Hand-over note: small robot arm for assembly cells

I visited a specialist maker of glue-dispensing and small-parts assembly cells, who sells through dealers. They want a floor-mounted six-axis industrial robot arm as the core of a new cell, 800 a year. It is a middle-priced product: cost matters, but a dealer's call-out costs them more.

What they need:
- Payload 10 kg, its centre up to 100 mm in front of the tool face and 50 mm off that axis.
- Reach 1,101 mm, from the base axis to the wrist centre.
- Axis speeds, base to tool: 240, 180, 330, 450, 420 and 720 deg/s.
- The base turns at least 150 deg and the wrist bends at least 110 deg each way.
- Repeatability ±0.05 mm.
- Arms stand side by side: at most 300 mm wide when pointing straight ahead, with every lead leaving at the rear.
- At most 60 kg, as the cell's frame is light.
- Four air lines for 4 mm tube and twelve signal lines (30 V, 0.5 A) run to the forearm, with nothing hanging outside.
- After a power cut it must not sink, and must know its position without homing.
- Dry indoor use, 5 to 40 °C, IP40.
- A dealer's fitter must be able to change a lead without taking a main joint apart.

Given interfaces:
- Floor: four M10 bolts on a 165 mm square.
- Tool face: ISO 9409-1-31.5-4-M5.
- Our existing cabinet: single phase, 200 to 240 V, 3 kVA, four motor channels up to 750 W and two up to 400 W, six 24 V brake outputs.

We are machine builders with our own machining and assembly. We can't cut precision gears, and the fitters have hand tools and one small press.

# The design

**What the stretched arm asks of each axis**

I number the axes J1 at the base to J6 at the tool. Links of 560 mm, and of 515 mm with a 40 mm rise, on a shoulder 25 mm in front of J1, give 25 + 560 + √(515² + 40²) = 1,101.6 mm. The tool face lies 78 mm ahead of the wrist centre, so the load sits √(178² + 50²) = 185 mm from it.

That puts 98 N × 0.185 m = 18.1 N m on J5, and on J4 when the wrist is bent. J6 sees 98 × 0.05 = 4.9 N m. At J3 the load gives 98 × 0.70 = 69 N m, and the links about 30 more. J2 is the worst: 98 × 1.26 = 124 N m from the load, and as much again from links that I estimate at 13, 5, 5 and 2.5 kg. Call it 250 N m.

Gears come first. One arcminute of backlash at J1 is 1,100 × 0.00029 = 0.32 mm at the wrist, six times the repeatability asked for, which rules out ordinary planetary units. I buy sealed strain wave units with their own crossed roller bearings, and AC servo motors with a spring-applied brake and a multi-turn absolute encoder. The brakes hold the arm in a power cut. Four lithium cells in the base keep the encoders' count.

Taking three quarters of motor torque times ratio:
- J2: 2.39 × 161 × 0.75 = 289 N m; I rate it at 280 for the 250 needed. A spring balancer would relieve it, but isn't needed.
- J3: 1.27 × 80 × 32/24 × 0.75 = 102 N m; I rate it at 101 for about 99. This is the tightest axis.
- J4: 37 N m rated for about 19.
- J5: 31 N m from the motor, rated at 25, for about 19 with the wrist's own weight.
- J6: 12 N m from the motor, rated at 9.8, for 4.9.
- J1 carries no weight, only inertia, about 27 kg m² stretched. Its 395 N m peak gives 15 rad/s², or 0.3 s to full speed.

At the speeds asked for, the motors turn at 4,800 to 6,125 rpm; they allow 6,500. Their powers are 750, 750, 400, 200, 150 and 100 W, which the cabinet's channels cover. The J1 unit's bearing also takes the overhang, some 250 N m against about 580 allowed, a figure to confirm with the supplier.

**Keeping the shoulder under 300 mm**

The J2 motor is 126 mm long. Hung outside a cheek whose face is 95 mm from the middle, it would reach 221 mm on one side alone. So it lies in the upper arm, in a drum 120 mm wide between two cheeks, with its tail reaching into the near one. The reducer bolts to the far cheek. Its bearing could carry the arm alone, but a second bearing in the near cheek stiffens the joint, and its 120 mm bore leaves a way round the motor for the harness. Covers 35 mm high bring the width to 260 mm.

J2 and J6 are driven directly. The other four have toothed belts, so that their motors can stand aside. J1 and J4 then keep a hollow centre for leads. The J3 motor sits 187 mm down the upper arm, nearer the shoulder, and the J5 motor 154 mm behind the wrist. Each of these motors slides 3 mm on a slotted plate to tension its belt.

**Castings that open**

At J2's peak of 484 N m, a box 120 wide, 110 deep and 6.5 thick has a section modulus of about 94,000 mm³ and sees 5 MPa. Stiffness and what a foundry can pour set the wall, not strength. Plate weldments would distort, and would need many parts round each fork. Die-casting tools for nine pieces, most of them large, are hard to pay back on 800 a year. So the nine housings are A356 sand castings with 1.1° of draft, 2 mm of stock on machined faces, and walls mostly of 6 to 8 mm.

Three forks have a loose side: the near shoulder cheek, the near side of the upper arm, and a 6061 plate at the wrist. The next link carries a drive on one side and a bearing journal on the other, both reaching into the fork's sides, so it could not enter a fork made in one piece. Each is placed by one round dowel hole and one slot.

The support bearings are pressed onto aluminium spigots. At 5 °C the largest loses 120 × 12e-6 × 15 = 0.022 mm of its 0.035 mm grip, which leaves 0.013 mm at nominal size. Their outer rings sit in corrugated tolerance rings, which take up 0.1 mm of offset from the reducer's axis.

Covers are PC-ABS, moulded in colour, so they need no paint. The elbow and forearm covers are symmetrical, and one tool each serves both sides.

**Eighteen leads through the joints**

An outside hose would be simpler, but the brief rules it out. The harness enters at a rear connector plate and rises through J1, where 500 mm of it twists by 170° each way, 340°/m. At J2 a 300 mm loop under the near cover winds and unwinds like a clock spring. At J3 a 690 mm length takes 138° each way, 200°/m. Nine leads and tubes go on through J4, where 190° each way over about 380 mm is the hardest twist, 500°/m.

Turned sleeves keep the leads off fast shafts and casting edges. A padded clamp in the base, clips and, beyond J4, a foam bush hold the bundle on both sides of every joint it crosses. Inside the upper arm it only passes two loose guides, so a lead can be drawn through with the forks closed. The connector contacts go in last.

**End stops**

J1 to J3 have S355 dogs and stops carried by hardened dowels. A rubber buffer meets first, half a degree past the range, and then steel meets steel. At J1 the drive's peak gives 395 / 0.0785 = 5.0 kN. J5 has a hardened pin running in a groove in the wrist body. After a runaway at full speed, stop and dog are renewed. That they catch the arm isn't shown: at J1 it brings 27 × 4.19² / 2 = 237 J, and what the stop can absorb has to be worked out. J4 and J6 have software limits only, to keep both slim. No lead crosses J6, but an overrun at J4 would wring nine, so J4 still needs a mechanical stop.

**Building and servicing it**

The base takes the J1 stop, then the shoulder with its reducer, then motor and belt from below. The upper arm goes on with J2 already built in. The elbow and J3 drive follow, and the arm's side closes them. Wrist and forearm are built on the bench and bolted to the elbow. The near cheek closes the shoulder, then the harness is led down to the base. Each support bearing's journal is backed directly as the bearing goes on. Only the wrist's can go under the press; the elbow's is drawn on with a bolt and the shoulder's with a puller, at an estimated 1.2 kN, still to be tried.

Belts at J3 and J5 lie under screwed covers, and the cells behind a side plate. A J4 belt needs the forearm's leads unplugged. The J1 motor comes out through the floor plate, so the arm must be unbolted and lifted; four M8 holes low on the shoulder are there for lifting gear. They lie below the upright arm's centre of gravity, so on slings alone it could roll over. A frame bolted to them must take the hook above that centre. Safe lifting is missed until there is one: its way past the covers and the elbow, its strength and its proof load have to be worked out, and until then the arm must not be hoisted.

**Check against the brief**

- Payload and its offset: torque met at full stretch on estimated link weights, except at J3, where 99 of 101 N m is too close to call. Its links must be weighed; above 32 N m they need a stronger motor. The bearings of the J4 and J6 units, which carry the overhang alone, are to be confirmed with the supplier.
- Reach: met, 1,101.6 mm.
- Speeds: the motors reach them. With a quarter lost in the gears, lifting the full load at full stretch and full speed takes 250 × 3.14 / 0.75 = 1,047 W at J2 and 99 × 5.76 / 0.75 = 760 W at J3, above their rated powers. J5 needs 19 × 7.33 / 0.75 = 186 W from its 150 W motor as well, and J4 takes 19 × 7.85 / 0.75 = 199 W of its 200, with nothing left for a wrist heavier than estimated. So that is for short moves only and stays open: the buyer must name the heaviest cycle, and each motor's mean load on it be worked out, then tested. The supplier must also allow the reducers' input speeds, 4,830 rpm at J2 and 7,000 at J5. The controller must limit acceleration by load.
- Ranges: met, ±170° at the base and ±125° at the wrist.
- Repeatability: to be tested.
- Width: met, 260 mm. Leads leave at the rear.
- Mass: specified at 52 kg, as the pieces add up to about 51.6 kg. That is under 60; the first arm must be weighed.
- Air and signal lines: met, four and twelve, all inside.
- Power cut: a brake on every motor, and cells for the encoders. Brake holding is to be tested. At J3 to J5 the brakes hold through the belts, so a broken belt lets that joint drop. The manual has these belts renewed after 8,000 running hours or three years, whichever comes first, keeps people out from under an unpropped arm, and has the joint propped before its belt comes off. The interval is my own starting figure, which the belt maker and an endurance run must bear out before release.
- 5 to 40 °C: bearing fits hold at nominal size, but the J2 spigot's tolerance must not use up the 0.013 mm left; grease and motor heat to be tested.
- IP40: to be tested. A 1 mm wire must stay out, and running gaps of 1 mm at J1 and J4 would be right at the limit, so both are 0.5 mm. Three machined sizes at each joint are held to ±0.05 mm. I take the reducer's height as ±0.1 mm and its bearing's tilt as 1 mrad, both to be confirmed with the supplier. That makes 0.25 + 0.10 = 0.35 mm either way at J1 and 0.25 + 0.05 = 0.30 mm at J4, so the gaps stay between 0.15 and 0.85 mm.
- Lead change with joints closed: provided for, to be tried on the first arm.
- Floor and tool faces: met, four 11 mm holes on 165 mm, and four M5 on a 31.5 mm circle.
- Cabinet: channels and brake outputs met. That 3 kVA is enough isn't shown: motor ratings add up to 2,350 W before losses, and J2 and J3 can exceed theirs. The total draw has to be worked out and capped by the controller.
- Cost: not costed.
- Call-outs: no figure yet. The makers must work out the life of reducers and twisted leads under these loads, and an endurance run prove it.

Weak spots I would watch: the J5 pulley runs only 1.25 mm under its cover, and the castings' screw bosses are about twice as thick as the walls, so the foundry must chill or feed them.

The model that follows doesn't have the lifting frame or the J4 stop yet. Both hold up its release, and so does the proof of the belts' interval.

design.py (build123d, millimetres) builds the pieces and their assembly, and ends with product, the parts list, where each made piece names the folder of its shop programs. Its other words: bodies: what moves as one, the first standing still; joins: how the copies of a body hold; joints: a tree, each at 0 in the pose drawn; couples: gears, screws, belts and cables; cables: drawn only; order: each copy with the way it comes from, and how far; show: about six seconds of the product at work; stands: false if it is held, hung or bolted down; mounted: what a wall, door or bench holds; yearly: how many are made in a year; spec: the ratings, loads, sizes and flows of such a product; drives: what moves each axis; tools: tool points with their payload; unit: two parts of one bought reducer or screw; tolerances: datums, sizes and fits that matter, by piece. Part 1 of 5:

FILE: design.py
"""Six-axis industrial robot arm: 10 kg payload, 1101.6 mm reach, 52 kg.

The forearm points along -y. J2, J3 and J5 lie along x, with their drives on the -x (far) side and the harness on the +x (near) side.
"""

import math
from collections import namedtuple
from functools import cache

from build123d import *


# ---------------------------------------------------------------- axes
SHOULDER_REACH, SHOULDER_HEIGHT = 25, 400
UPPER_ARM, ELBOW_RISE, FOREARM, FLANGE = 560, 40, 515, 78
J2 = Vector(0, -SHOULDER_REACH, SHOULDER_HEIGHT)
J3 = J2 + (0, 0, UPPER_ARM)
J5 = J3 + (0, -FOREARM, ELBOW_RISE)
RANGE = {1: (-170, 170), 2: (-135, 100), 3: (-66, 210), 4: (-190, 190), 5: (-125, 125), 6: (-360, 360)}

# ---------------------------------------------------------------- standards
PITCH = {2.5: 0.45, 3: 0.5, 4: 0.7, 5: 0.8, 6: 1.0, 8: 1.25}
CLEARANCE = {2.5: 2.9, 3: 3.4, 4: 4.5, 5: 5.5, 6: 6.6}
COUNTERBORE = {3: 6.5, 4: 8, 5: 10, 6: 11}
HEAD = {2.5: 4.5, 3: 5.5, 4: 7, 5: 8.5, 6: 10}
STOCK = 2  # left on castings wherever they are machined
DRAFT = math.tan(math.radians(1.1))
LEAD = 0.5  # lead-in chamfer of seats and spigots
PLAY = 0.04  # comes off every pilot that is put in by hand
# A support bearing is pressed on its aluminium spigot, where warmth tightens it. Its outer ring sits in a corrugated tolerance ring, which keeps its grip
# as the housing grows and gives way to 0.1 of offset from the reducer's axis; it stands clear of the seat's floor, so that the reducer alone takes the thrust.
FLOAT = 0.5
WASHER, WASHER_SEAT = {3: (7, 0.5), 4: (9, 0.8), 5: (10, 1)}, {4: 10, 5: 11}  # captive washers, across and thick
SPRING_WASHER = (7.6, 0.9)  # for M4, pressed flat
ZERO_MARK = 4  # at each joint two grooves of this width line up at zero
DOWEL_TRAVEL = 1  # the slot that takes the second dowel of a side piece is this much longer than wide

# ---------------------------------------------------------------- bought units
Motor = namedtuple("Motor", "frame pilot circle screw flange stator brake encoder shaft reach key end_screw", defaults=[0])
MOTOR_750 = Motor(80, 70, 90, 6, 10, 66, 32, 28, 19, 35, 6, 6)  # 80 frame
MOTOR_400 = Motor(60, 50, 70, 5, 8, 66, 28, 24, 14, 30, 5)  # 60 frame
MOTOR_200 = MOTOR_400._replace(stator=48)
MOTOR_150 = Motor(40, 30, 46, 4, 6, 53, 24, 20, 8, 25, 3)  # 40 frame
MOTOR_100 = MOTOR_150._replace(stator=44, reach=20, end_screw=3)
MOTOR_COLLAR = 4  # from the flange to the shaft's shoulder
SHAFT_RELIEF = 25  # spot faces keep the cored walls 3 from the ends of the J1 and J4 motors' shafts


def even(count, first=0):
    return tuple(first + 360 * k / count for k in range(count))


# A strain wave unit: the ring is the flexspline with the outer race, the hub the circular spline with the inner race.
Reducer = namedtuple("Reducer", "outer ring hub height screw ring_circle ring_angles hub_circle hub_angles pilot teeth shaft bore reach pilot_height", defaults=[3])
REDUCER_1 = Reducer(142, 24, 115, 40, 5, 132, even(12, 15), 100, even(16, 11.25), 85, 81, 45, 36, 27)
REDUCER_2 = REDUCER_1._replace(shaft=32, bore=19, reach=0)
REDUCER_3 = Reducer(110, 20, 90, 32, 4, 102, even(12, 15), 77, tuple(a for a in even(16, 11.25) if a % 180 not in (56.25, 123.75)), 60, 63, 38, 29, 23)  # 12 of the hub's 16 holes: the cover's posts stand over others
REDUCER_4 = Reducer(90, 19, 72, 29, 3, 84, even(12, 15), 62, even(8, 22.5), 50, 51, 30, 21, 15)
REDUCER_5 = Reducer(80, 10, 60, 16, 3, 74, (45, 75, 105, 135, 225, 255, 285, 315), 52, even(8, 22.5), 38, 43, 20, 6, 12)
REDUCER_6 = Reducer(73, 19, 56, 17, 3, 65, (30, 60, 120, 150, 210, 240, 300, 330), 48, even(6), 24, 36, 22, 8, 0, 1.5)

Bearing = namedtuple("Bearing", "bore outer width grip seat")  # grip: on the spigot; seat: the housing's bore, round the tolerance ring
BEARING_2, BEARING_3, BEARING_5 = Bearing(120, 150, 16, 0.035, 153), Bearing(50, 65, 7, 0.025, 67.5), Bearing(30, 42, 7, 0.015, 44)  # 6824, 6810, 6806

# HTD belt stages: pitch, teeth of the motor's pulley, the reducer's pulley and the belt, width, where the belt begins above the motor's flange and the reducer's hub, and the bore of the reducer's pulley.
Stage = namedtuple("Stage", "pitch motor reducer belt width above_motor above_hub bore")
STAGE_1 = Stage(5, 24, 36, 66, 15, 15, 20, 35)
STAGE_3 = Stage(5, 24, 32, 103, 15, 15, 15, 25)
STAGE_4 = Stage(3, 28, 44, 77, 9, 18, 12, 21)
STAGE_5 = Stage(3, 32, 28, 133, 6, 15.5, 9.5, 0)
# The groove of an HTD pulley: a round root, flanks that flare by so many degrees, and rounded tips; the belt's back; and its room to each side.
Tooth = namedtuple("Tooth", "under_pitch root depth flare tip back side")
TOOTH = {5: Tooth(0.57, 1.6, 2.16, 6, 0.48, 1.7, 1), 3: Tooth(0.38, 1.05, 1.28, 8, 0.28, 1.2, 0.75)}  # 5M and 3M
RIM_THICK, INPUT_RIM, RIM_HIGH = 1.5, 3, 2


def tip_radius(stage, teeth):
    return round(teeth * stage.pitch / (2 * math.pi) - TOOTH[stage.pitch].under_pitch, 2)


def centres(stage):
    """The distance between the shafts at which the belt is taut."""
    spare = (stage.belt - (stage.motor + stage.reducer) / 2) * stage.pitch
    step = (stage.reducer - stage.motor) * stage.pitch / math.pi
    return round((spare + math.sqrt(spare**2 - 2 * step**2)) / 4, 1)


def polar(radius, angles, centre=(0, 0)):
    return [(centre[0] + radius * math.cos(math.radians(a)), centre[1] + radius * math.sin(math.radians(a))) for a in angles]


def turned(spots, angle, centre=(0, 0)):
    """Spots turned about the origin, then moved to centre."""
    c, s = math.cos(math.radians(angle)), math.sin(math.radians(angle))
    return [(centre[0] + a * c - b * s, centre[1] + a * s + b * c, *rest) for a, b, *rest in spots]


def both(*spots):
    """Each spot and its mirror image in the first coordinate."""
    return [(side * a, b) for a, b in spots for side in (1, -1)]


def above_below(*spots):
    return [(a, side * b) for a, b in spots for side in (1, -1)]


def ring_holes(unit):
    return polar(unit.ring_circle / 2, unit.ring_angles)


def hub_holes(unit):
    return polar(unit.hub_circle / 2, unit.hub_angles)


def motor_holes(motor):
    return polar(motor.circle / 2, even(4, 45))


# ---------------------------------------------------------------- hard stops
# Half a degree past the range a dog meets a short NBR buffer, which is glued in a notch of the stop, and squeezes it by a fifth; then steel meets steel.
# J1: the dog hangs under the shoulder and meets a post on the stop. The drive's peak, 5 kN, puts 120 MPa on either; they yield at about 15 kN.
# J2 and J3: the dog lies on the reducer's ring and meets a finger beside the buffer. The drive's peak and the loaded arm's weight, 10.3 and 5 kN, put 300 and 320 MPa on these stops,
# and the nearer dowel presses its casting with under 120 MPa. Dowels carry every dog and stop; their screws hold them down. After a runaway at speed both are renewed.
Stop = namedtuple("Stop", "inner outer screw screw_radius dowel dowel_length spread thick dog finger")  # spread: of the stop's dowels, in degrees to each side
STOPS = {1: Stop(58, 87.5, 5, 73, 8, 20, 13, 10, 12, 0), 2: Stop(58.5, 72, 5, REDUCER_2.ring_circle / 2, 8, 20, 29, 10, 15, 7.5), 3: Stop(46, 56, 4, REDUCER_3.ring_circle / 2, 6, 14, 9, 7.5, 11.5, 4.5)}
DOG_HALF, DOG_SPREAD, STOP_GAP, STOP_STROKE, STOP_NOTCH = 16, 9, 0.5, 2.2, 8.5  # degrees
DOG_ANGLE, DOG_SEAT = {2: 75, 3: 165}, {2: 10, 3: 6}  # each dog lies under one of the ring's screws, whose head is sunk to this height
STOP_ANGLE = {1: 270, **{n: DOG_ANGLE[n] + 180 - sum(RANGE[n]) / 2 for n in DOG_ANGLE}}
STOP_HALF = {1: 30, **{n: 180 - (RANGE[n][1] - RANGE[n][0]) / 2 - DOG_HALF - STOP_GAP - STOP_STROKE for n in DOG_ANGLE}}
BUFFER_THICK = {1: 8, 2: 10, 3: 7, 5: 5}
DOWEL_OVER, REAMER_UNDER = 0.01, 0.02  # the m6 dowels are pressed into holes from undersize reamers in the dogs and stops, and tapped into H7 in the castings
DOWEL_SLIP = 0.04  # the reducers' rings take the dogs' dowels in holes this much oversize
DOWEL_IN_RING = {2: 5, 3: 4}  # and only this deep, clear of their raceways
DOWEL_POSITION = 0.015  # both dowels of a stop carry load, so their holes are round, and each lies in a zone of this diameter
J1_DOG_RADIUS, J1_DOG_SCREWS, J1_DOG_EAR, J1_DOG_HALF, NOSE_WIDTH, NOSE_ROOT, NOSE_REACH = 78.5, both((15, 0)), 9, 22, 11, 15, 26
POST_TOP, POST_INNER, POST_STROKE, ANCHOR_SPREAD = 20, 72, 0.75, 23  # the J1 stop's post; its buffers' stroke and the spread of its screws, in degrees
POST_NOTCH, POST_BUFFER = (7, 4, 11), (6.5, 5)  # width, depth and floor of a notch; width and depth of the buffer in it
POST_ANGLE = 180 - RANGE[1][1] - STOP_GAP - POST_STROKE  # from the middle of the post to that of the dog, as steel meets steel
# J5: a hardened dowel in the forearm's cheek runs in a groove in the wrist's side. At each end it squeezes a buffer in a notch, and then seats in the groove's round end
J5_DOWEL, J5_DOWEL_LENGTH, J5_DOWEL_RADIUS, J5_DOWEL_OUT = 8, 20, 34, 7
J5_DOWEL_SPOT = (-J5_DOWEL_RADIUS, 0)
J5_GROOVE, J5_GROOVE_DEPTH, J5_GROOVE_HALF = 9, 6, RANGE[5][1] + 1.5  # width, depth, and degrees from the nose to the centre of each end
J5_NOTCH, J5_BUFFER, J5_NOTCH_CORNER = (4, 4), (3.5, 5), 1.5  # width and depth of a notch, and of the buffer in it
J5_NOTCH_BACK = J5_GROOVE / 2 + J5_NOTCH[1]


def stop_screw(n, angle=0, centre=(0, 0)):
    return polar(STOPS[n].screw_radius, [angle], centre)


def anchor_screws(angle=0):
    return stop_screw(1, angle - ANCHOR_SPREAD) + stop_screw(1, angle + ANCHOR_SPREAD)


def stop_dowels(n, angle=0, centre=(0, 0), dog=False):
    spread = DOG_SPREAD if dog else STOPS[n].spread
    return polar((STOPS[n].inner + STOPS[n].outer) / 2 - 0.5, [angle - spread, angle + spread], centre)


# ---------------------------------------------------------------- base (origin: middle of the foot, on the floor)
BOLT_SQUARE, BOLT_HOLE, FOOT_THICK, FOOT_CORNER, FOOT_HALF = 165, 11, 15, 22, 111
FLOOR_BOLTS = both((BOLT_SQUARE / 2, BOLT_SQUARE / 2), (BOLT_SQUARE / 2, -BOLT_SQUARE / 2))
FLOOR_DOWELS = both((BOLT_SQUARE / 2 + 13, -BOLT_SQUARE / 2 + 16))
DRUM_FOOT, DRUM_TOP, DRUM_HEIGHT, BASE_WALL = 103.5, 99.5, 205, 8
NECK_RADIUS, BASE_HEIGHT, CUP_RADIUS, BASE_BLEND = 95, 218.5, 88, 4
DECK_UNDER, DECK_TOP = 170, 182
BOSS_FACE, BOX_FACE = 108, 164
BOSS = [(-61.5, -5, 1), (61.5, -5, 1), (55, 159, 11), (0, 169, 150), (-55, 159, 11)]
BOX = [(-66, -5, 1), (66, -5, 1), (62, 190, 17), (-62, 190, 17)]
SIDE_WINDOW, REAR_WINDOW = (88, 30, 142), (104, 24, 168)  # width, sill and lintel
SIDE_PLATE_SCREWS = both((45, 150), (52, 22))
REAR_PLATE_SCREWS = both((56.5, 16), (57, 98), (53, 176))
FLOOR_PLATE_SCREWS = polar(89, (270, 320, 220, 40, 160)) + both((52, 150))
FLOOR_RECESS = 4.5
FLOOR_OUTLINE = [(0, 0, 99), (68, 90, -6), (52, 150, 10), (-52, 150, 10), (-68, 90, -6)]
VENT_HEIGHT = 189
J1_RING = DECK_TOP + REDUCER_1.height
J1_MOTOR_ANGLE = 6  # the motor stands to one side, so that the harness passes it; it and its plate keep 3 from the cored wall
J1_MOTOR = turned([(0, centres(STAGE_1))], J1_MOTOR_ANGLE)[0]
J1_MOTOR_FACE = DECK_TOP - STAGE_1.above_hub - STAGE_1.width - STAGE_1.above_motor
MOTOR_PLATE, J4_PLATE, PLATE_THICK = 6, 8, 4  # the plates of the J1 and J3 motors; the J4 motor's; the J5 motor's and the connector plate
J1_PLATE_SLOTS = both((48, -44), (16, 48))
J1_POSTS = turned(J1_PLATE_SLOTS, J1_MOTOR_ANGLE, J1_MOTOR)

# ---------------------------------------------------------------- shoulder (origin: on J2)
BOWL_UNDER = BASE_HEIGHT + 0.5 - SHOULDER_HEIGHT  # this gap and the one behind the blue ring keep out a 1 mm wire; the machined sizes that set them are held to 0.05
# Sections of the bowl: height, half width, front, rear, and fullness at the front and the rear.
BOWL = [(-183, 94, -69, 119, 2, 2), (-168, 100, -70, 119, 2.15, 2.15), (-154, 106, -70, 118, 2.45, 2.4), (-136, 112, -70, 116, 2.8, 2.7), (-110, 121, -72, 112, 3.4, 3.2),
        (-60, 138, -81, 102, 5.2, 5), (0, 150, -95, 93, 7, 7), (95, 150, -112, 92, 7, 7)]
CHEEK_RADIUS, CHEEK_INNER, CHEEK_OUTER, CHEEK_WALL = 91, 66, 95, 8
SHOULDER_SPLIT = 40  # where the near cheek is screwed on
SADDLE = [(-78, -166, 16), (-21, -121, 90), (55, -102, 120), (160, -155, 16), (160, 130, 16), (-150, 130, 16), (-150, -166, 16)]  # floor of the fork, clear of the arm until after its stop
BOWL_FLOOR = J1_RING + 12 - SHOULDER_HEIGHT
BOWL_ROOM = [(-30, BOWL_FLOOR, 6), (84, BOWL_FLOOR, 6), (84, -124, 8), (45, -113, 100), (0, -123, 80), (-30, -139, 8)]
TONGUE_RADIUS = 76  # the J1 flange reaches under the near cheek
SHOULDER_COVER_RADIUS, SHOULDER_COVER_FOOT = 90.5, [(-59, -110, 110), (-28, -154, 9), (68, -154, 9), (87, -75, 260)]
SHOULDER_COVER_SCREWS = [(-85, -5), (-62, -82), (-27, -143), (60, -143), (80, -64), (84, 12), (0, 85)]
SHOULDER_OUTER_SCREWS, SHOULDER_INNER_SCREWS = turned(both((71, -157)), 0, (SHOULDER_REACH, 0)), [(-17, -133), (61, -121)]  # the outer ones far enough in to leave no feather edge
SHOULDER_DOWELS = [(-37, -146), (93, -139)]
LIFTING_BOSSES, LIFTING_FACE, LIFTING_BLEND = turned(both((30, -164)), 0, (SHOULDER_REACH, 0)), 110, 2
SHOULDER_EARTH = polar(81, [140])[0]
J2_HUB = -85
J2_RING = J2_HUB + REDUCER_2.height
J2_MOTOR_FACE, J2_MOTOR_SEAT = J2_RING + 11, MOTOR_750.frame / 2 + 1
J1_DOG = (0, SHOULDER_REACH + J1_DOG_RADIUS)
SEAL_FACE, SEAL_TRACK = -CHEEK_INNER - 2, 162  # the V-ring runs on this

# ---------------------------------------------------------------- upper arm (origin: on J2)
ARM_HALF, ARM_EDGE = 60, 6
ARM_SPLIT, ARM_WALL = 38, 6.5  # where the near side is screwed on, and the wall
FORK_INNER, FORK_OUTER = 63, 97
ARM_DRUM, ARM_HEAD, ARM_BELLY = 81, 64.5, 57
ARM_LEAN = 5.5  # of the line from J3 to its motor
J3_ON_ARM = (0, UPPER_ARM)
J3_MOTOR = turned([(0, -centres(STAGE_3))], ARM_LEAN, J3_ON_ARM)[0]
ARM_BACK, ARM_FRONT = (1073, 160, -1000), [(-341, 357, -300), (-1341, 335, -1300)]
ARM = [(0, 0, ARM_DRUM), ARM_BACK, (*J3_MOTOR, ARM_BELLY), (*J3_ON_ARM, ARM_HEAD), *ARM_FRONT]
ARM_INSET = (FORK_OUTER + ARM_SPLIT + 2 * STOCK) * DRAFT  # what the draft takes off the outline at the covers' seats
FLARE_RADIUS, FLARE = 61, (62, 36)  # round the foot of each cheek: where it begins, how far it spreads, and the length of its run-out
RIDGE = (18, 378, 52)  # floor of the fork, over the J3 motor, clear of the forearm until after its stop
ARM_WALL_SCREWS = [(-29, 291), (63, 291), (-41, 156), (61, 156)]
ARM_DRUM_SCREWS, DRUM_LUG = both((49.5, 0)), 6  # on lugs beside the J2 motor, where a key reaches them through the spigot with its bearing in place
ARM_OUTER_SCREWS = ARM_WALL_SCREWS + ARM_DRUM_SCREWS
ARM_INNER_SCREWS = [(-26, 380), (62, 380)]
ARM_DOWELS = [(0, -73), (65, 225)]
ELBOW_COVER = [(0, 0, ARM_HEAD - 3), (0, -centres(STAGE_3), ARM_BELLY - 3)]  # about J3, before it leans
ELBOW_COVER_SCREWS = [(0, 55.5), (0, -centres(STAGE_3) - 48), *both((54, -42), (50, -138))]
ELBOW_COVER_POSTS = both((27, 32))
J3_HUB, J3_WALL = -78, 8
J3_RING = J3_HUB + REDUCER_3.height
J3_MOTOR_FACE = J3_HUB - STAGE_3.above_hub + STAGE_3.above_motor
J3_PLATE_SLOTS = both((38, 13), (38, -13))
J3_STOP_SCREW, J3_STOP_DOWELS = stop_screw(3, STOP_ANGLE[3], J3_ON_ARM), stop_dowels(3, STOP_ANGLE[3], J3_ON_ARM)
J3_BEARING = 64

# ---------------------------------------------------------------- elbow (origin: on J3)
J4_ON_ELBOW = (0, ELBOW_RISE)
NOSE_FACE, ELBOW_REAR = -82, 65
# Sections along y: half width, bottom, top, and fullness at the bottom and the top.
ELBOW = [(-84, 50, -10, 90, 2, 2), (-77, 50.5, -25, 90.5, 2.3, 2.05), (-70, 51, -43, 91, 2.8, 2.2), (-62, 51.5, -58, 91.5, 3.3, 2.4), (-50, 52, -65, 92, 3.8, 2.8),
         (-20, 52, -68, 93, 4, 3.5), (20, 52, -68, 93, 4, 4), (67, 51, -65, 91, 4, 4)]
ELBOW_ROOM = [(-62, 45, -42, 85, 2.8, 2.3), (-55, 45.5, -53, 85.5, 3.4, 2.6), (-42, 46, -60, 86, 3.9, 3), (-20, 46, -62, 87, 4, 3.5), (20, 46, -62, 87, 4, 4), (70, 45, -59, 85, 4, 4)]
BARREL_RADIUS, BARREL_HALF = 63, 60
REAR_COVER = [(0, 51, -65, 91, 4, 4), (8, 50.5, -63, 89, 4, 4), (15, 48, -58, 83, 4, 4), (21, 42, -48, 72, 4, 4), (24, 34, -38, 60, 4, 4)]
REAR_COVER_SCREWS = both((42.5, 56), (42.5, -30))
J4_HUB, J4_WALL = -70, 6
J4_RING = J4_HUB - REDUCER_4.height
J4_MOTOR = (0, ELBOW_RISE - centres(STAGE_4))
J4_MOTOR_FACE = J4_HUB + STAGE_4.above_hub + STAGE_4.width + STAGE_4.above_motor
J4_SPACERS = turned(both((28, 26), (28, -26)), 0, J4_ON_ELBOW)
BLUE_OUTER, BLUE_WIDTH = 100, 13.5  # ends 0.5 from the elbow
MARK_PAD = (7, 10, 94.5)  # half width, length and top of the pad behind the blue ring, which bears the J4 zero mark
ELBOW_PLUGS, ELBOW_PLUG_FACE = both((10, -46)), 91.5  # two screws close the holes for a bracket of the user's

# ---------------------------------------------------------------- extension tube (origin: on the face of the J4 ring)
J4 = J3 + (0, J4_RING, ELBOW_RISE)
TUBE_REAR, TUBE_FRONT = 3, -148
TUBE_FLANGE, TUBE_CONE, TUBE_WAIST, TUBE_COLLAR = (47.5, -7), (43, -12), (34, -68), (48, -82)  # radius and place
TUBE_FLARE = [(-90, 49.5, -49.5, 49.5, 2, 2), (-105, 51.5, -50, 50, 2.3, 2.3), (-128, 55, -50, 50, 3.3, 3.3), (-150, 57.5, -50, 50, 4.6, 4.6)]
TUBE_SEAM = (-95, 48, 2)  # the groove between the collar and the flare: its place, the radius of its floor, and half its width
TUBE_SCREWS = both((33, 42), (33, -42))
TUBE_SPIGOT, TUBE_PLAY = 74, 0.1
TUBE_DOWEL = [(0, -42.5)]

# ---------------------------------------------------------------- forearm and wrist (origin: on J5)
FOREARM_REAR = J4.Y + TUBE_FRONT - J5.Y
TIP_RADIUS, FOREARM_HALF, SLOT_HALF, SLOT_END, FOREARM_WALL = 45, 48, 40, 98, 6.5
FOREARM_TOP = [(130, 55.5, 1500), (240, 55.5, 100)]
FOREARM_REAR_HALF = 49
FOREARM_COVER_SCREWS = above_below((-16, 34.5), (122, 47), (253, 44))
FOREARM_COVER_POSTS = above_below((42, 22.5))
FOREARM_COVER_HOLE = 3.6  # ISO 273 coarse, for the long moulding's shrinkage
CHEEK_SCREWS, CHEEK_DOWELS = above_below((108, 36), (190, 43), (259, 24)), [(104, 0), (261, 0)]
J5_HUB, J5_HUB_SINK = -42, 1
J5_RING = J5_HUB + REDUCER_5.height
J5_MOTOR = (centres(STAGE_5), 0)
J5_MOTOR_FACE = J5_HUB - STAGE_5.above_hub + STAGE_5.above_motor
J5_PLATE_SLOTS = both((13, 27), (13, -27))
J5_BEARING = 39
USER_SOCKET, AIR_PORTS, PORT_FACE = (0, 148), both((12, 200), (12, 218)), 53
WRIST_HALF, TAIL_HALF, TAIL_HIGH, TAIL_END, WRIST_NOSE = 38, 37, 29, 80, -48
NOSE_PLUG, NOSE_PLUG_FACE = (0, -37), -35.5  # a screw under the nose closes the hole for a bracket of the user's
WRIST_ROOM, TAIL_ROOM, FOREARM_MOUTH = 44, 31, 52
TAIL_SCREWS, TAIL_LID = both((18, 25.5), (18, -25.5)), 1.5
ADAPTER_THICK, ADAPTER_SPIGOT = 4, (56, 5)
J6_RING = WRIST_NOSE - ADAPTER_THICK

# ---------------------------------------------------------------- covers and harness
COVER_WALL, COVER_FLOOR = 2.5, 4
CLAMP_SPAN, CLAMP_FOOT, CLAMP_WIDTH, CLAMP_HEIGHT, CLAMP_SHEET, CLAMP_DEPTH = 56, 33.5, 38, 15.5, 1.2, 12
CLAMP_HOLES = both((CLAMP_SPAN / 2, 0))
HARNESS_PAD = (35, CLAMP_DEPTH, 6)  # two to the clamp, which the leads fill in nine pairs, 7 to 8 deep; they squeeze the pads by 29 to 38%
CLINCH_HOLE = 5.4  # for self-clinching M4 nuts
SLEEVE_1, SLEEVE_3, SLEEVE_4, SLEEVE_5 = (34, 30, 48, 84), (42, 36, 48, 18), (20, 18, 40, 72), (24, 20, 29, 15)  # outside, bore, flange and length
SLEEVE_FLANGE, SLEEVE_GRIP = 3, 0.1  # the J3 and J5 sleeves are pressed in
FLANGE_GRIP, FLANGE_SINK = {1: SLEEVE_GRIP, 4: 0.05}, 0.3  # the J1 and J4 sleeves are pressed in by their flanges, which lie this far below the reducers' seats
# P-clips: bore, and the reach from the middle of the loop to the screw. Those of J2, J3 and J5 are rubber lined and close tight on their bundles; the guides are smooth and loose.
Clip = namedtuple("Clip", "bore reach")
CLIP_2, CLIP_3, CLIP_5, GUIDE, CLIP_BAND, CLIP_WIDTH = Clip(18, 17), Clip(15, 20), Clip(7, 15.5), Clip(25, 20.5), 2, 9
ELBOW_CLIP, FOREARM_CLIP, WRIST_CLIP = (38, 20), (85, 0), (8.5, 0)  # where the leads pass
ELBOW_CLIP_SCREW = (ELBOW_CLIP[0] - CLIP_3.reach, ELBOW_CLIP[1])
FOREARM_CLIP_SCREW, WRIST_CLIP_SCREW = ((a, b + CLIP_5.reach) for a, b in (FOREARM_CLIP, WRIST_CLIP))
ARM_GUIDE, CHEEK_GUIDE, CHEEK_GUIDE_SEAT = (13, 240), (10, 455), 82
ARM_GUIDE_SCREW, CHEEK_GUIDE_SCREW = ((a + GUIDE.reach, b) for a, b in (ARM_GUIDE, CHEEK_GUIDE))
CLIP_BOSS, CLIP_SEAT = 6.5, 16  # radius of a boss under a clip, and its spot face
# Under the near shoulder cover the harness rises at the rear, arches over the J2 bearing, and hangs from there in a loop whose other end turns with the arm
RISER_FOOT, RISER_ANGLE, RISER_SEAT = (40, -134), 72, 78
RISER_CLIP = polar(30, [RISER_ANGLE], RISER_FOOT)[0]
RISER_SCREW = polar(CLIP_2.reach, [RISER_ANGLE + 90], RISER_CLIP)[0]
ARCH_RADIUS, ARCH_CLIPS = 65, (60, 195)
ARCH_SCREWS = polar(ARCH_RADIUS + CLIP_2.reach, ARCH_CLIPS)
LOOP_CLIP = (-CLIP_WIDTH / 2, 35)
BRIDGE_WIDTH, BRIDGE_HEIGHT, BRIDGE_FOOT, BRIDGE_DEPTH = 70, 14, 51.5, 14  # spans the J2 encoder
BRIDGE_CENTRE, BRIDGE_HOLES, BRIDGE_NUT = (0, LOOP_CLIP[1] - CLIP_2.reach), both((45.5, 0)), (LOOP_CLIP[0], 0)
BRIDGE_SCREWS = turned(BRIDGE_HOLES, 0, BRIDGE_CENTRE)  # on two ears in the J2 spigot


# ================================================================ ways of drawing
# Outlines are drawn in (y, z) across X, in (x, z) across Y and in (x, y) across Z.
def point(axis, level, a=0, b=0):
    return Vector({"X": (level, a, b), "Y": (a, level, b), "Z": (a, b, level)}[axis[-1]])


def outward(way):
    return point(way, -1 if way[0] == "-" else 1)


def on(way, level, spot=(0, 0)):
    """The plane at that level and spot which looks along way, such as "-X"."""
    return Plane(point(way, level, *spot), x_dir=point(way, 0, 1, 0), z_dir=outward(way))


def rounded(corners):
    """The circles that round the corners (a, b, radius) of a polygon, given anticlockwise. A hollow corner's radius comes out negative."""
    circles = []
    for before, (a, b, radius), after in zip(corners[-1:] + corners[:-1], corners, corners[1:] + corners[:1]):
        back, ahead = (Vector(p[0] - a, p[1] - b).normalized() for p in (before, after))
        centre = Vector(a, b) + (back + ahead).normalized() * (radius / math.sin(math.radians(back.get_angle(ahead)) / 2))
        circles.append((centre.X, centre.Y, radius if ahead.cross(back).Z > 0 else -radius))
    return circles


def oblong(a0, a1, b0, b1, radius):
    return rounded([(a0, b0, radius), (a1, b0, radius), (a1, b1, radius), (a0, b1, radius)])


def leaving(circles):
    """The angle at which a taut string leaves each circle for the next."""
    return [math.atan2(q[1] - p[1], q[0] - p[0]) - math.acos((p[2] - q[2]) / math.dist(p[:2], q[:2])) for p, q in zip(circles, circles[1:] + circles[:1])]


def drawn_in(circles, inset, least):
    """The outline that lies inset inside this one, with no corner sharper than least."""
    normals, inner = leaving(circles), []
    for k, (a, b, r) in enumerate(circles):
        shift = min(r - inset - least, 0) / (1 + math.cos(normals[k] - normals[k - 1]) + 1e-9)
        inner.append((a + shift * (math.cos(normals[k - 1]) + math.cos(normals[k])), b + shift * (math.sin(normals[k - 1]) + math.sin(normals[k])), max(r - inset, least)))
    return inner


def outline(axis, level, circles, inset=0):
    """The face that a string encloses when it is drawn anticlockwise round circles (a, b, radius); it runs inside those of negative radius."""
    circles = [(a, b, r - inset) for a, b, r in circles]
    if len(circles) == 1:
        return Face(Wire.make_circle(circles[0][2], on(axis, level, circles[0][:2])))
    normals = leaving(circles)
    touch = lambda c, angle: point(axis, level, c[0] + c[2] * math.cos(angle), c[1] + c[2] * math.sin(angle))
    edges = []
    for k, circle in enumerate(circles):
        first, last = normals[k - 1], normals[k]
        sweep = (last - first) % math.tau if circle[2] > 0 else -((first - last) % math.tau)
        edges += [Edge.make_three_point_arc(touch(circle, first), touch(circle, first + sweep / 2), touch(circle, last)),
                  Edge.make_line(touch(circle, last), touch(circles[(k + 1) % len(circles)], last))]
    return Face(Wire(edges))


def slab(axis, circles, *stations):
    """An outline drawn along the axis through stations: a level, or (level, inset)."""
    return Solid.make_loft([outline(axis, s[0], circles, s[1]).outer_wire() if isinstance(s, tuple) else outline(axis, s, circles).outer_wire() for s in stations], ruled=True)


def drafted(axis, circles, root, tip):
    return slab(axis, circles, root, (tip, abs(tip - root) * DRAFT))


def posts(axis, spots, radius, root, tip):
    """Drafted bosses that have this radius at their tips."""
    return [slab(axis, [(*spot, radius)], (root, -abs(tip - root) * DRAFT), tip) for spot in spots]


def beyond(way, level):
    return Solid.make_box(3000, 3000, 1500, on(way, level, (-1500, -1500 * on(way, 0).y_dir.dot(point(way, 0, 0, 1)))))


def section(axis, level, half, low, high, full_low, full_high):
    """A flowing section that is symmetric about x = 0. Fullness 2 is an ellipse and 7 nearly square; the flat of a full section leans by the draft."""
    sides = []
    for side in (1, -1):
        spots = []
        for k in range(17):
            angle = math.pi * (k / 16 - 0.5)
            full = full_low if angle < 0 else full_high
            size = (abs(math.cos(angle)) ** full + abs(math.sin(angle)) ** full) ** (-1 / full)
            a, b = half * size * math.cos(angle), (high - low) / 2 * size * math.sin(angle)
            lean = DRAFT * min(full - 2, 1)
            spots.append((side * a, (low + high) / 2 + b * (1 - lean * a * 2 / (high - low))))
        step = math.pi * half / 16
        ways = [point(axis, 0, side * step, step * DRAFT * min(full_low - 2, 1)), point(axis, 0, -side * step, step * DRAFT * min(full_high - 2, 1))]
        sides.append(Edge.make_spline([point(axis, level, *spot) for spot in spots], ways, parameters=list(range(17)), scale=False))
    return Wire(sides)


def flowing(axis, rows, count=14):
    """A smooth solid through sections; more are set between them, at even steps, on curves that never overshoot."""
    steps = [math.hypot(b[0] - a[0], max(abs(v - u) for u, v in zip(a[1:4], b[1:4]))) for a, b in zip(rows, rows[1:])]
    rates = [[(v - u) / h for u, v in zip(a, b)] for a, b, h in zip(rows, rows[1:], steps)]
    slopes = [rates[0], *([2 * p * q / (p + q) if p * q > 0 else 0 for p, q in zip(a, b)] for a, b in zip(rates, rates[1:])), rates[-1]]
    wires = []
    for i in range(count):
        s, k = i * sum(steps) / (count - 1), 0
        while k < len(steps) - 1 and s > steps[k]:
            s, k = s - steps[k], k + 1
        t, h = s / steps[k], steps[k]
        wires.append(section(axis, *((1 + 2 * t) * (1 - t) ** 2 * a + t * (1 - t) ** 2 * h * p + t * t * (3 - 2 * t) * b + t * t * (t - 1) * h * q for a, b, p, q in zip(rows[k], rows[k + 1], slopes[k], slopes[k + 1]))))
    return Solid.make_loft(wires)


def spun(profile):
    """The solid that a profile of (radius, z) sweeps about z."""
    return Solid.revolve(Face(Wire.make_polygon([(r, 0, z) for r, z in profile])), 360, Axis.Z)


def at_level(edges, axis, level):
    along = outward(axis[-1])
    return edges.filter_by(lambda e: all(abs((e @ t).dot(along) - level) < 1e-3 for t in (0, 0.4, 1)))


# ---------------------------------------------------------------- machined features
# Each takes its metal off the part that is being built, and is noted in CUTS for the piece's program.
CUTS = []
OVER = 3  # a cut begins this far above its face


def sink(kind, way, level, spots, profile, **sizes):
    tool = spun(profile)
    CUTS.append(dict(kind=kind, way=way, level=level, spots=list(spots), waste=[on(way, level, spot).location * tool for spot in spots], **sizes))
    add(CUTS[-1]["waste"], mode=Mode.SUBTRACT)


def faced(way, level, circles=None, rise=20, tool=16):
    """A flat face, all over, or within an outline by an end mill of the tool's size."""
    waste = slab(way, circles, level, level + rise * (-1 if way[0] == "-" else 1)) if circles else beyond(way, level)
    CUTS.append(dict(kind="face", way=way, level=level, circles=circles, tool=tool, waste=[waste]))
    add(waste, mode=Mode.SUBTRACT)


def bored(way, level, d, depth, spot=(0, 0), fit=True):
    """A round pocket; a fitting one is H7 and has a lead-in."""
    mouth = [(d / 2, -LEAD), (d / 2 + LEAD, 0), (d / 2 + LEAD, 0.5), (0, 0.5)] if fit else [(d / 2, OVER), (0, OVER)]
    sink("bore", way, level, [spot], [(0, -depth), (d / 2, -depth), *mouth], d=d, depth=depth, fit=fit)


def led_in(way, level, d):
    """The lead-in of a bore that is cut from its other end."""
    sink("lead", way, level, [(0, 0)], [(0, -LEAD), (d / 2, -LEAD), (d / 2 + LEAD, 0), (d / 2 + LEAD, 0.5), (0, 0.5)], d=d)


def spigot(way, level, d, depth, outer, spot=(0, 0)):
    """A round pilot, with its lead-in and a shoulder out to outer."""
    sink("spigot", way, level, [spot], [(d / 2, -depth), (outer / 2, -depth), (outer / 2, OVER), (d / 2 - LEAD, OVER), (d / 2 - LEAD, 0), (d / 2, -LEAD)], d=d, depth=depth, outer=outer)


def drill_point(d):
    return d / 2 / math.tan(math.radians(70))


def drilled(way, level, spots, d, depth, rise=OVER):
    sink("drill", way, level, spots, [(0, -depth - drill_point(d)), (d / 2, -depth), (d / 2, rise), (0, rise)], d=d, depth=depth, rise=rise)


def seated(way, level, spots, d, rise):
    """Counterbores and spot faces, whose floors lie at the level."""
    sink("seat", way, level, spots, [(0, 0), (d / 2, 0), (d / 2, rise), (0, rise)], d=d, rise=rise)


def slot_outline(spot, d):
    return [(spot[0], spot[1] + side * SLOT_TRAVEL / 2, d / 2) for side in (1, -1)]


def slotted(level, spots, d):
    """Slots down through a plate, too narrow for the laser."""
    for circles in (slot_outline(spot, d) for spot in spots):
        CUTS.append(dict(kind="slot", way="+Z", level=level, circles=circles, depth=level + 0.5, tool=4, fit=False))
        add(slab("Z", circles, -1, level + 1), mode=Mode.SUBTRACT)


def grooved(way, level, circles, depth, tool):
    """A blind groove, which an end mill of the tool's size clears in one lap."""
    up = -1 if way[0] == "-" else 1
    CUTS.append(dict(kind="slot", way=way, level=level, circles=circles, depth=depth, tool=tool, fit=False))
    add(slab(way, circles, level - up * depth, level + up), mode=Mode.SUBTRACT)


def zero_mark(way, level, spot, length):
    """A groove in an edge, from its face at the level."""
    seated(way, level - length * (-1 if way[0] == "-" else 1), [spot], ZERO_MARK, length + 2)


def tapped(way, level, spots, size, depth, pitch=None):
    pitch = pitch or PITCH[size]
    core, hole = round(size - pitch, 2), depth + 2 * pitch
    sink("tap", way, level, spots, [(0, -hole - drill_point(core)), (core / 2, -hole), (core / 2, -depth), (size / 2, -depth), (size / 2, 1), (0, 1)], size=size, pitch=pitch, depth=depth, core=core, hole=hole)


def reamed(way, level, spots, d, depth):
    core = round(d - 0.2, 1)
    sink("ream", way, level, spots, [(0, -depth - 1 - drill_point(core)), (core / 2, -depth - 1), (core / 2, -depth), (d / 2, -depth), (d / 2, 1), (0, 1)], d=d, depth=depth, core=core, hole=depth + 1)


def dowel_seats(way, level, spots, d, depth):
    """A reamed hole for the first of two dowels, and for the second a blind slot as wide, which points at the first."""
    first, second = spots
    angle = math.degrees(math.atan2(second[1] - first[1], second[0] - first[0]))
    circles, up = [(*end, d / 2) for end in polar(DOWEL_TRAVEL / 2, (angle, angle + 180), second)], -1 if way[0] == "-" else 1
    reamed(way, level, [first], d, depth)
    CUTS.append(dict(kind="slot", way=way, level=level, circles=circles, depth=depth, tool=d - 1, fit=True))
    add(slab(way, circles, level - up * depth, level + up), mode=Mode.SUBTRACT)


# ================================================================ castings
# Each casting is its skin, with stock on the faces that are machined, less the room that its core leaves.
def common_edges(solid, *others):
    """The edges of a solid that lie on the surfaces of all the others."""
    return solid.edges().filter_by(lambda e: all(other.shells()[0].distance_to(e @ 0.5) < 1e-3 for other in others))


@cache
def base_skin():
    bulge = [(*spot, 420) for spot in polar(FOOT_HALF - 420, even(4))]
    corners = [(*spot, FOOT_CORNER) for spot in polar(BOLT_SQUARE / math.sqrt(2), even(4, 45))]
    drum = spun([(0, -STOCK), (DRUM_FOOT + 0.3, -STOCK), (DRUM_TOP, DRUM_HEIGHT), (0, DRUM_HEIGHT)])
    with BuildPart() as foot:
        add(slab("Z", [circle for pair in zip(bulge, corners) for circle in pair], (-STOCK, -0.4), FOOT_THICK))
        fillet(at_level(foot.edges(), "Z", FOOT_THICK), 2)
        add(drum)
        fillet(at_level(common_edges(foot.part, drum), "Z", FOOT_THICK), BASE_BLEND)
    with BuildPart() as skin:
        add(drum)
        for lug in (slab("X", rounded(BOSS), 60, BOSS_FACE + STOCK), slab("Y", rounded(BOX), 50, BOX_FACE + STOCK)):
            add(lug - beyond("-Z", -STOCK))
            fillet(common_edges(skin.part, drum, lug), BASE_BLEND)
        add(foot.part)
        fillet(at_level(skin.edges(), "Z", DRUM_HEIGHT), 2.5)
        add(drafted("Z", [(0, 0, NECK_RADIUS)], DRUM_HEIGHT - 1, BASE_HEIGHT + STOCK))
    return skin.part


@cache
def base_room():
    """Motor room, windows and the cup round the J1 reducer."""
    under = DECK_UNDER - STOCK
    with BuildPart() as room:
        add(slab("Z", [(0, 0, DRUM_FOOT - BASE_WALL)], -4, (under, 3.5)))
        fillet(at_level(room.edges(), "Z", under), 4)
        add(slab("Z", oblong(-58.5, 58.5, 40, BOX_FACE - BASE_WALL, 6), -4, (under - 0.5, 2.5)))
        add(slab("X", oblong(104, BOX_FACE - BASE_WALL - 3, 150, 183, 8), -50, 50))
        add(slab("X", oblong(-SIDE_WINDOW[0] / 2, SIDE_WINDOW[0] / 2, *SIDE_WINDOW[1:], 10), 60, BOSS_FACE + 4))
        add(slab("Y", oblong(-REAR_WINDOW[0] / 2, REAR_WINDOW[0] / 2, *REAR_WINDOW[1:], 10), 130, BOX_FACE + 4))
        add(posts("Z", J1_POSTS, 6, under + 20, J1_MOTOR_FACE + MOTOR_PLATE - STOCK), mode=Mode.SUBTRACT)
        add(posts("Z", FLOOR_PLATE_SCREWS, 8.5, 20, -5), mode=Mode.SUBTRACT)
        add(slab("Z", [(0, 0, REDUCER_1.pilot / 2 - STOCK)], under - 1, DECK_TOP + 3))
        add(spun([(0, DECK_TOP + STOCK), (CUP_RADIUS - STOCK, DECK_TOP + STOCK), (CUP_RADIUS - STOCK, BASE_HEIGHT + 4), (0, BASE_HEIGHT + 4)]))
        fillet(at_level(room.edges(), "Z", DECK_TOP + STOCK).sort_by(SortBy.LENGTH)[-1], 2.5)
    return room.part


def make_base():
    with BuildPart() as base:
        add(base_skin())
        add(base_room(), mode=Mode.SUBTRACT)
        faced("-Z", 0)
        faced("-Z", FLOOR_RECESS, FLOOR_OUTLINE, 6)
        faced("-Z", FLOOR_RECESS - 0.5, oblong(-130, 130, -58, 58, 10), 6)
        tapped("-Z", FLOOR_RECESS, FLOOR_PLATE_SCREWS, 4, 10)
        drilled("-Z", 0, FLOOR_BOLTS, BOLT_HOLE, FOOT_THICK + 1)
        reamed("-Z", 0, FLOOR_DOWELS, 6, FOOT_THICK + 1)
        seated("-Z", J1_MOTOR_FACE + MOTOR_PLATE, J1_POSTS, 15, 4)
        tapped("-Z", J1_MOTOR_FACE + MOTOR_PLATE, J1_POSTS, 5, 12)
        seated("-Z", DECK_UNDER, hub_holes(REDUCER_1), WASHER_SEAT[5], 4)
        seated("-Z", DECK_UNDER, [J1_MOTOR], SHAFT_RELIEF, 4)
        faced("+Z", BASE_HEIGHT)
        bored("+Z", BASE_HEIGHT, 2 * CUP_RADIUS, BASE_HEIGHT - DECK_TOP, fit=False)
        bored("+Z", DECK_TOP, REDUCER_1.pilot, 15)
        drilled("+Z", DECK_TOP, hub_holes(REDUCER_1), CLEARANCE[5], 13)
        tapped("+Z", DECK_TOP, anchor_screws(STOP_ANGLE[1]), 5, 8.5)
        reamed("+Z", DECK_TOP, stop_dowels(1, STOP_ANGLE[1]), STOPS[1].dowel, STOPS[1].dowel_length / 2)
        zero_mark("+Z", BASE_HEIGHT, (0, NECK_RADIUS), 6)
        faced("+X", BOSS_FACE, oblong(-75, 75, FOOT_THICK + 0.5, 185, 10), 4)
        tapped("+X", BOSS_FACE, SIDE_PLATE_SCREWS, 4, 9)
        faced("+Y", BOX_FACE)
        tapped("+Y", BOX_FACE, REAR_PLATE_SCREWS, 4, 7.5)
        seated("-Y", -DRUM_TOP + 1.5, [(0, VENT_HEIGHT)], COUNTERBORE[5], 4)
        tapped("-Y", -DRUM_TOP + 1.5, [(0, VENT_HEIGHT)], 5, 12)
    return base.part


def fork_gap(circles, half):
    with BuildPart() as gap:
        add(slab("X", circles, -half, half))
        fillet([e for side in (1, -1) for e in at_level(gap.edges(), "X", side * half)], 14)
    return gap.part


@cache
def shoulder_skin():
    """The bowl, which flows into both cheeks."""
    outer = CHEEK_OUTER + STOCK
    crown = [(0, 0, CHEEK_RADIUS + CHEEK_OUTER * DRAFT), (-68, -195, 5), (140, -195, 5)]
    gap = fork_gap(rounded(SADDLE), CHEEK_INNER)
    with BuildPart() as skin:
        add(flowing("Z", BOWL))
        add(slab("X", crown, (-outer, outer * DRAFT), 0, (outer, outer * DRAFT)), mode=Mode.INTERSECT)
        whole = skin.part
        add(gap, mode=Mode.SUBTRACT)
        fillet(common_edges(skin.part, whole, gap), 2.5)
        for side in (1, -1):
            for boss in posts("X", LIFTING_BOSSES, 8, side * 80, side * (LIFTING_FACE + STOCK)):
                add(boss)
                fillet(common_edges(skin.part, whole, boss), LIFTING_BLEND)
    return skin.part


@cache
def shoulder_room():
    """The way through the bowl, and the pockets under the covers."""
    inner = CHEEK_INNER + CHEEK_WALL
    with BuildPart() as room:
        add(slab("X", rounded(BOWL_ROOM), -inner + 8, inner - 8))
        add(slab("X", oblong(-8, 54, -147, -121, 8), -inner - 1, inner + 1))
        for side in (1, -1):
            with BuildPart(mode=Mode.PRIVATE) as pocket:
                add(slab("X", rounded([(-25, -146, 8), (60, -146, 8), (76, -60, 8), (-64, -60, 8)]), side * inner, side * (CHEEK_OUTER + 4)))
                add(slab("X", [(0, 0, 84)], side * 60, side * 110), mode=Mode.SUBTRACT)
                add(posts("X", SHOULDER_COVER_SCREWS[1:5], 7, side * 60, side * 110), mode=Mode.SUBTRACT)
            add(pocket.part)
        add(posts("X", SHOULDER_INNER_SCREWS, 8, 15, inner + STOCK), mode=Mode.SUBTRACT)
    return room.part


def shoulder_cheek_features(way):
    outer = outward(way).X * CHEEK_OUTER
    faced(way, outward(way).X * LIFTING_FACE)
    faced(way, outer, oblong(-130, 130, -154.5, 120, 10), 4)
    tapped(way, outer, SHOULDER_COVER_SCREWS, 4, 11)
    tapped(way, outward(way).X * LIFTING_FACE, LIFTING_BOSSES, 8, 14)


@cache
def shoulder_casting_skin():
    with BuildPart() as skin:
        add(shoulder_skin())
        add(beyond("+X", SHOULDER_SPLIT + STOCK), mode=Mode.SUBTRACT)
        add(slab("Z", [(0, SHOULDER_REACH, TONGUE_RADIUS)], BOWL_UNDER - STOCK + 0.4, BOWL_FLOOR - 1))
    return skin.part

@cache
def shoulder_casting_room():
    with BuildPart() as room:
        add(shoulder_room())
        add(slab("X", [(0, 0, REDUCER_2.outer / 2 - 0.5)], J2_HUB + STOCK, -CHEEK_INNER + 1))
        add(slab("X", [(0, 0, REDUCER_2.pilot / 2 - STOCK)], -CHEEK_OUTER - 4, J2_HUB + 3))
        add(slab("Z", [(0, SHOULDER_REACH, SLEEVE_1[0] / 2 - STOCK - 1)], BOWL_UNDER - 4, BOWL_FLOOR + 1))
    return room.part


def make_shoulder():
    j1, seat = (0, SHOULDER_REACH), J1_RING - SHOULDER_HEIGHT
    with BuildPart() as shoulder:
        add(shoulder_casting_skin())
        add(shoulder_casting_room(), mode=Mode.SUBTRACT)
        shoulder_cheek_features("-X")
        drilled("-X", -CHEEK_OUTER, hub_holes(REDUCER_2) + stop_screw(2, STOP_ANGLE[2]), CLEARANCE[5], 13)
        reamed("-X", -CHEEK_OUTER, stop_dowels(2, STOP_ANGLE[2]), STOPS[2].dowel, 11)
        faced("+X", SHOULDER_SPLIT, rounded([(-100, -200, 10), (-41, -200, 1), (-41, BOWL_FLOOR, 1), (91, BOWL_FLOOR, 1), (91, -200, 1), (150, -200, 10), (150, -90, 10), (-100, -90, 10)]), 4)
        tapped("+X", SHOULDER_SPLIT, SHOULDER_OUTER_SCREWS + SHOULDER_INNER_SCREWS, 6, 15)
        reamed("+X", SHOULDER_SPLIT, SHOULDER_DOWELS, 6, 10)
        bored("+X", -CHEEK_INNER, REDUCER_2.outer + 4, -CHEEK_INNER - J2_HUB, fit=False)
        bored("+X", -CHEEK_INNER, SEAL_TRACK, -CHEEK_INNER - SEAL_FACE, fit=False)
        bored("+X", J2_HUB, REDUCER_2.pilot, 11)
        zero_mark("+X", -CHEEK_INNER, (-CHEEK_RADIUS - 1, 0), 10)
        faced("-Z", BOWL_UNDER)
        bored("-Z", BOWL_UNDER, REDUCER_1.outer, seat - BOWL_UNDER, j1)
        bored("-Z", seat, SLEEVE_1[2], SLEEVE_FLANGE + FLANGE_SINK, j1)
        bored("-Z", seat + SLEEVE_FLANGE + FLANGE_SINK, SLEEVE_1[0], 11.5, j1, fit=False)
        tapped("-Z", seat, turned(ring_holes(REDUCER_1), 0, j1), 5, 14)
        tapped("-Z", BOWL_UNDER, turned(J1_DOG_SCREWS, 0, J1_DOG), 6, 13)
        reamed("-Z", BOWL_UNDER, [J1_DOG], STOPS[1].dowel, STOPS[1].dowel_length / 2)
        zero_mark("-Z", BOWL_UNDER, (0, SHOULDER_REACH + NECK_RADIUS), 6)
    return shoulder.part


@cache
def shoulder_cheek_skin():
    with BuildPart() as skin:
        add(shoulder_skin())
        add(beyond("-X", SHOULDER_SPLIT - STOCK), mode=Mode.SUBTRACT)
    return skin.part


@cache
def shoulder_cheek_room():
    with BuildPart() as room:
        add(shoulder_room())
        add(slab("X", [(0, 0, BEARING_2.outer / 2 - 6)], CHEEK_INNER - 1, CHEEK_OUTER + 4))
        add(slab("Z", [(0, SHOULDER_REACH, TONGUE_RADIUS + 4)], BOWL_UNDER - 4, BOWL_FLOOR + 3))
        add(posts("X", [RISER_SCREW], CLIP_BOSS, CHEEK_INNER + CHEEK_WALL - 1, RISER_SEAT + STOCK), mode=Mode.SUBTRACT)
    return room.part


def make_shoulder_cheek():
    with BuildPart() as cheek:
        add(shoulder_cheek_skin())
        add(shoulder_cheek_room(), mode=Mode.SUBTRACT)
        faced("-X", SHOULDER_SPLIT)
        dowel_seats("-X", SHOULDER_SPLIT, SHOULDER_DOWELS, 6, 8)
        drilled("-X", SHOULDER_SPLIT, SHOULDER_OUTER_SCREWS, CLEARANCE[6], 14)
        drilled("-X", SHOULDER_SPLIT, SHOULDER_INNER_SCREWS, CLEARANCE[6], 37)
        bored("-X", CHEEK_INNER, BEARING_2.seat, BEARING_2.width + FLOAT)
        shoulder_cheek_features("+X")
        tapped("+X", CHEEK_OUTER, ARCH_SCREWS, 4, 8)
        tapped("+X", CHEEK_OUTER, [SHOULDER_EARTH], 4, 10)
        seated("+X", RISER_SEAT, [RISER_SCREW], CLIP_SEAT, 4)
        tapped("+X", RISER_SEAT, [RISER_SCREW], 4, 7)
        seated("+X", SHOULDER_SPLIT + 13, SHOULDER_OUTER_SCREWS, COUNTERBORE[6], 34)
        seated("+X", SHOULDER_SPLIT + 33, SHOULDER_INNER_SCREWS, COUNTERBORE[6], 24)
        faced("-Z", BOWL_UNDER)
    return cheek.part


def on_cheek(spots):
    """Spots about J3, leaning with the elbow covers."""
    return turned(spots, ARM_LEAN, J3_ON_ARM)


def flare(side):
    """What is taken off a side of the arm below the cheek, which flares out of it round the J3 motor."""
    top, spread, sweep = FORK_OUTER + 2 * STOCK, *FLARE
    with BuildPart() as scoop:
        with BuildSketch(Plane.XZ):
            with BuildLine():
                Polyline((FLARE_RADIUS + spread, ARM_HALF), (UPPER_ARM, ARM_HALF), (UPPER_ARM, top), (FLARE_RADIUS, top), (FLARE_RADIUS, FORK_OUTER))
                Bezier((FLARE_RADIUS, FORK_OUTER), (FLARE_RADIUS + 3, ARM_HALF + 6), (FLARE_RADIUS + sweep / 2, ARM_HALF), (FLARE_RADIUS + spread, ARM_HALF))
            make_face()
        revolve(axis=Axis.Z)
    return Plane(point("X", 0, J3_MOTOR[0], J3_MOTOR[1] + 4), x_dir=(0, 0, 1), z_dir=(side, 0, 0)).location * scoop.part


@cache
def arm_skin(side):
    """The arm to one side of its joint face: -1 the far part, 1 the near one."""
    gap = fork_gap([(-70, 356, 16), (*RIDGE[:2], -RIDGE[2]), (110, 370, 16), (110, 650, 16), (-90, 650, 16)], FORK_INNER)
    with BuildPart() as skin:
        add(slab("X", ARM, ARM_SPLIT - side * STOCK, (side * (FORK_OUTER + STOCK), ARM_INSET)))
        add(flare(side) - beyond("+Z", J3_MOTOR[1] + 4), mode=Mode.SUBTRACT)
        fillet([e for e in at_level(skin.edges(), "X", side * ARM_HALF) if (e @ 0.5).Z < 0], ARM_EDGE)
        whole = skin.part
        add(gap, mode=Mode.SUBTRACT)
        fillet(common_edges(skin.part, whole, gap), 4)
    return skin.part


@cache
def arm_room():
    """The hollow of the arm, with its bosses and ribs, and the pockets of the cheeks."""
    inner, floor = ARM_HALF - ARM_WALL, FORK_INNER + 8
    hollow = [(0, 0, ARM_DRUM), ARM_BACK, (*RIDGE[:2], RIDGE[2]), ARM_FRONT[1]]
    with BuildPart() as room:
        add(slab("X", hollow, (-inner, ARM_WALL + 1.5), (ARM_SPLIT, ARM_WALL), (inner, ARM_WALL + 0.6)))
        add(slab("X", [(*J3_MOTOR, 44)], -floor, -inner + 4))
        add(slab("X", [(*J3_MOTOR, 44)], inner - 4, floor + 1))
        for side in (1, -1):
            add(slab("X", on_cheek(ELBOW_COVER), (side * floor, 8), (side * (FORK_OUTER + 4), 7)))
            add(slab("X", [(*J3_MOTOR, 41), (J3_MOTOR[0], J3_MOTOR[1] - 42, 41)], side * (inner - 2), (side * (floor + 1), 27)))
        add(slab("X", [(0, 0, ARM_DRUM - 2)], -ARM_HALF, J2_MOTOR_FACE + STOCK), mode=Mode.SUBTRACT)
        add(slab("X", [(*J3_ON_ARM, ARM_HEAD)], -floor + 1, J3_HUB - J3_WALL - STOCK), mode=Mode.SUBTRACT)
        add(slab("X", [(*J3_MOTOR, ARM_BELLY)], -floor - 0.01, J3_MOTOR_FACE - STOCK), mode=Mode.SUBTRACT)
        add(slab("X", turned(oblong(-32, 32, -35, 35, 6), ARM_LEAN, J3_MOTOR), -floor + 1, J3_MOTOR_FACE - 3))
        add(drafted("X", [(*J3_ON_ARM, 41)], floor - 1, J3_BEARING + 12), mode=Mode.SUBTRACT)
        for side in (1, -1):
            add(posts("X", on_cheek(ELBOW_COVER_SCREWS + ELBOW_COVER_POSTS), 5.5, side * (floor - 1), side * (FORK_OUTER + 5)), mode=Mode.SUBTRACT)
        add([slab("X", [(*spot, 7.5)], ARM_SPLIT - 24, inner + 1) for spot in ARM_WALL_SCREWS + ARM_DOWELS], mode=Mode.SUBTRACT)
        add([slab("X", [(*spot, 7)], ARM_SPLIT - 24, floor + STOCK) for spot in ARM_INNER_SCREWS], mode=Mode.SUBTRACT)
        add([slab("X", oblong(-70, 85, z - 3, z + 3, 2), -inner - 1, -20) for z in (156, 291)], mode=Mode.SUBTRACT)
    return room.part


def drum_lugs():
    return [slab("X", [(y, z, DRUM_LUG), (math.copysign(ARM_DRUM, y), z, 1.5 * DRUM_LUG)], ARM_SPLIT - 24, ARM_HALF - ARM_WALL + 0.5) for y, z in ARM_DRUM_SCREWS]


@cache
def upper_arm_room():
    with BuildPart() as room:
        add(arm_room())
        add(drum_lugs(), mode=Mode.SUBTRACT)
        add(slab("X", [(0, 0, REDUCER_2.outer / 2 - STOCK)], -ARM_HALF - 2, J2_RING - STOCK))
        add(slab("X", [(0, 0, MOTOR_750.pilot / 2 - STOCK)], J2_RING - 3, J2_MOTOR_FACE + 3))
        add(slab("X", [(*J3_ON_ARM, REDUCER_3.outer / 2 - 0.5)], J3_HUB + STOCK, -FORK_INNER + 1))
        add(slab("X", [(*J3_ON_ARM, REDUCER_3.pilot / 2 - STOCK)], J3_HUB - J3_WALL - 3, J3_HUB + 3))
    return room.part
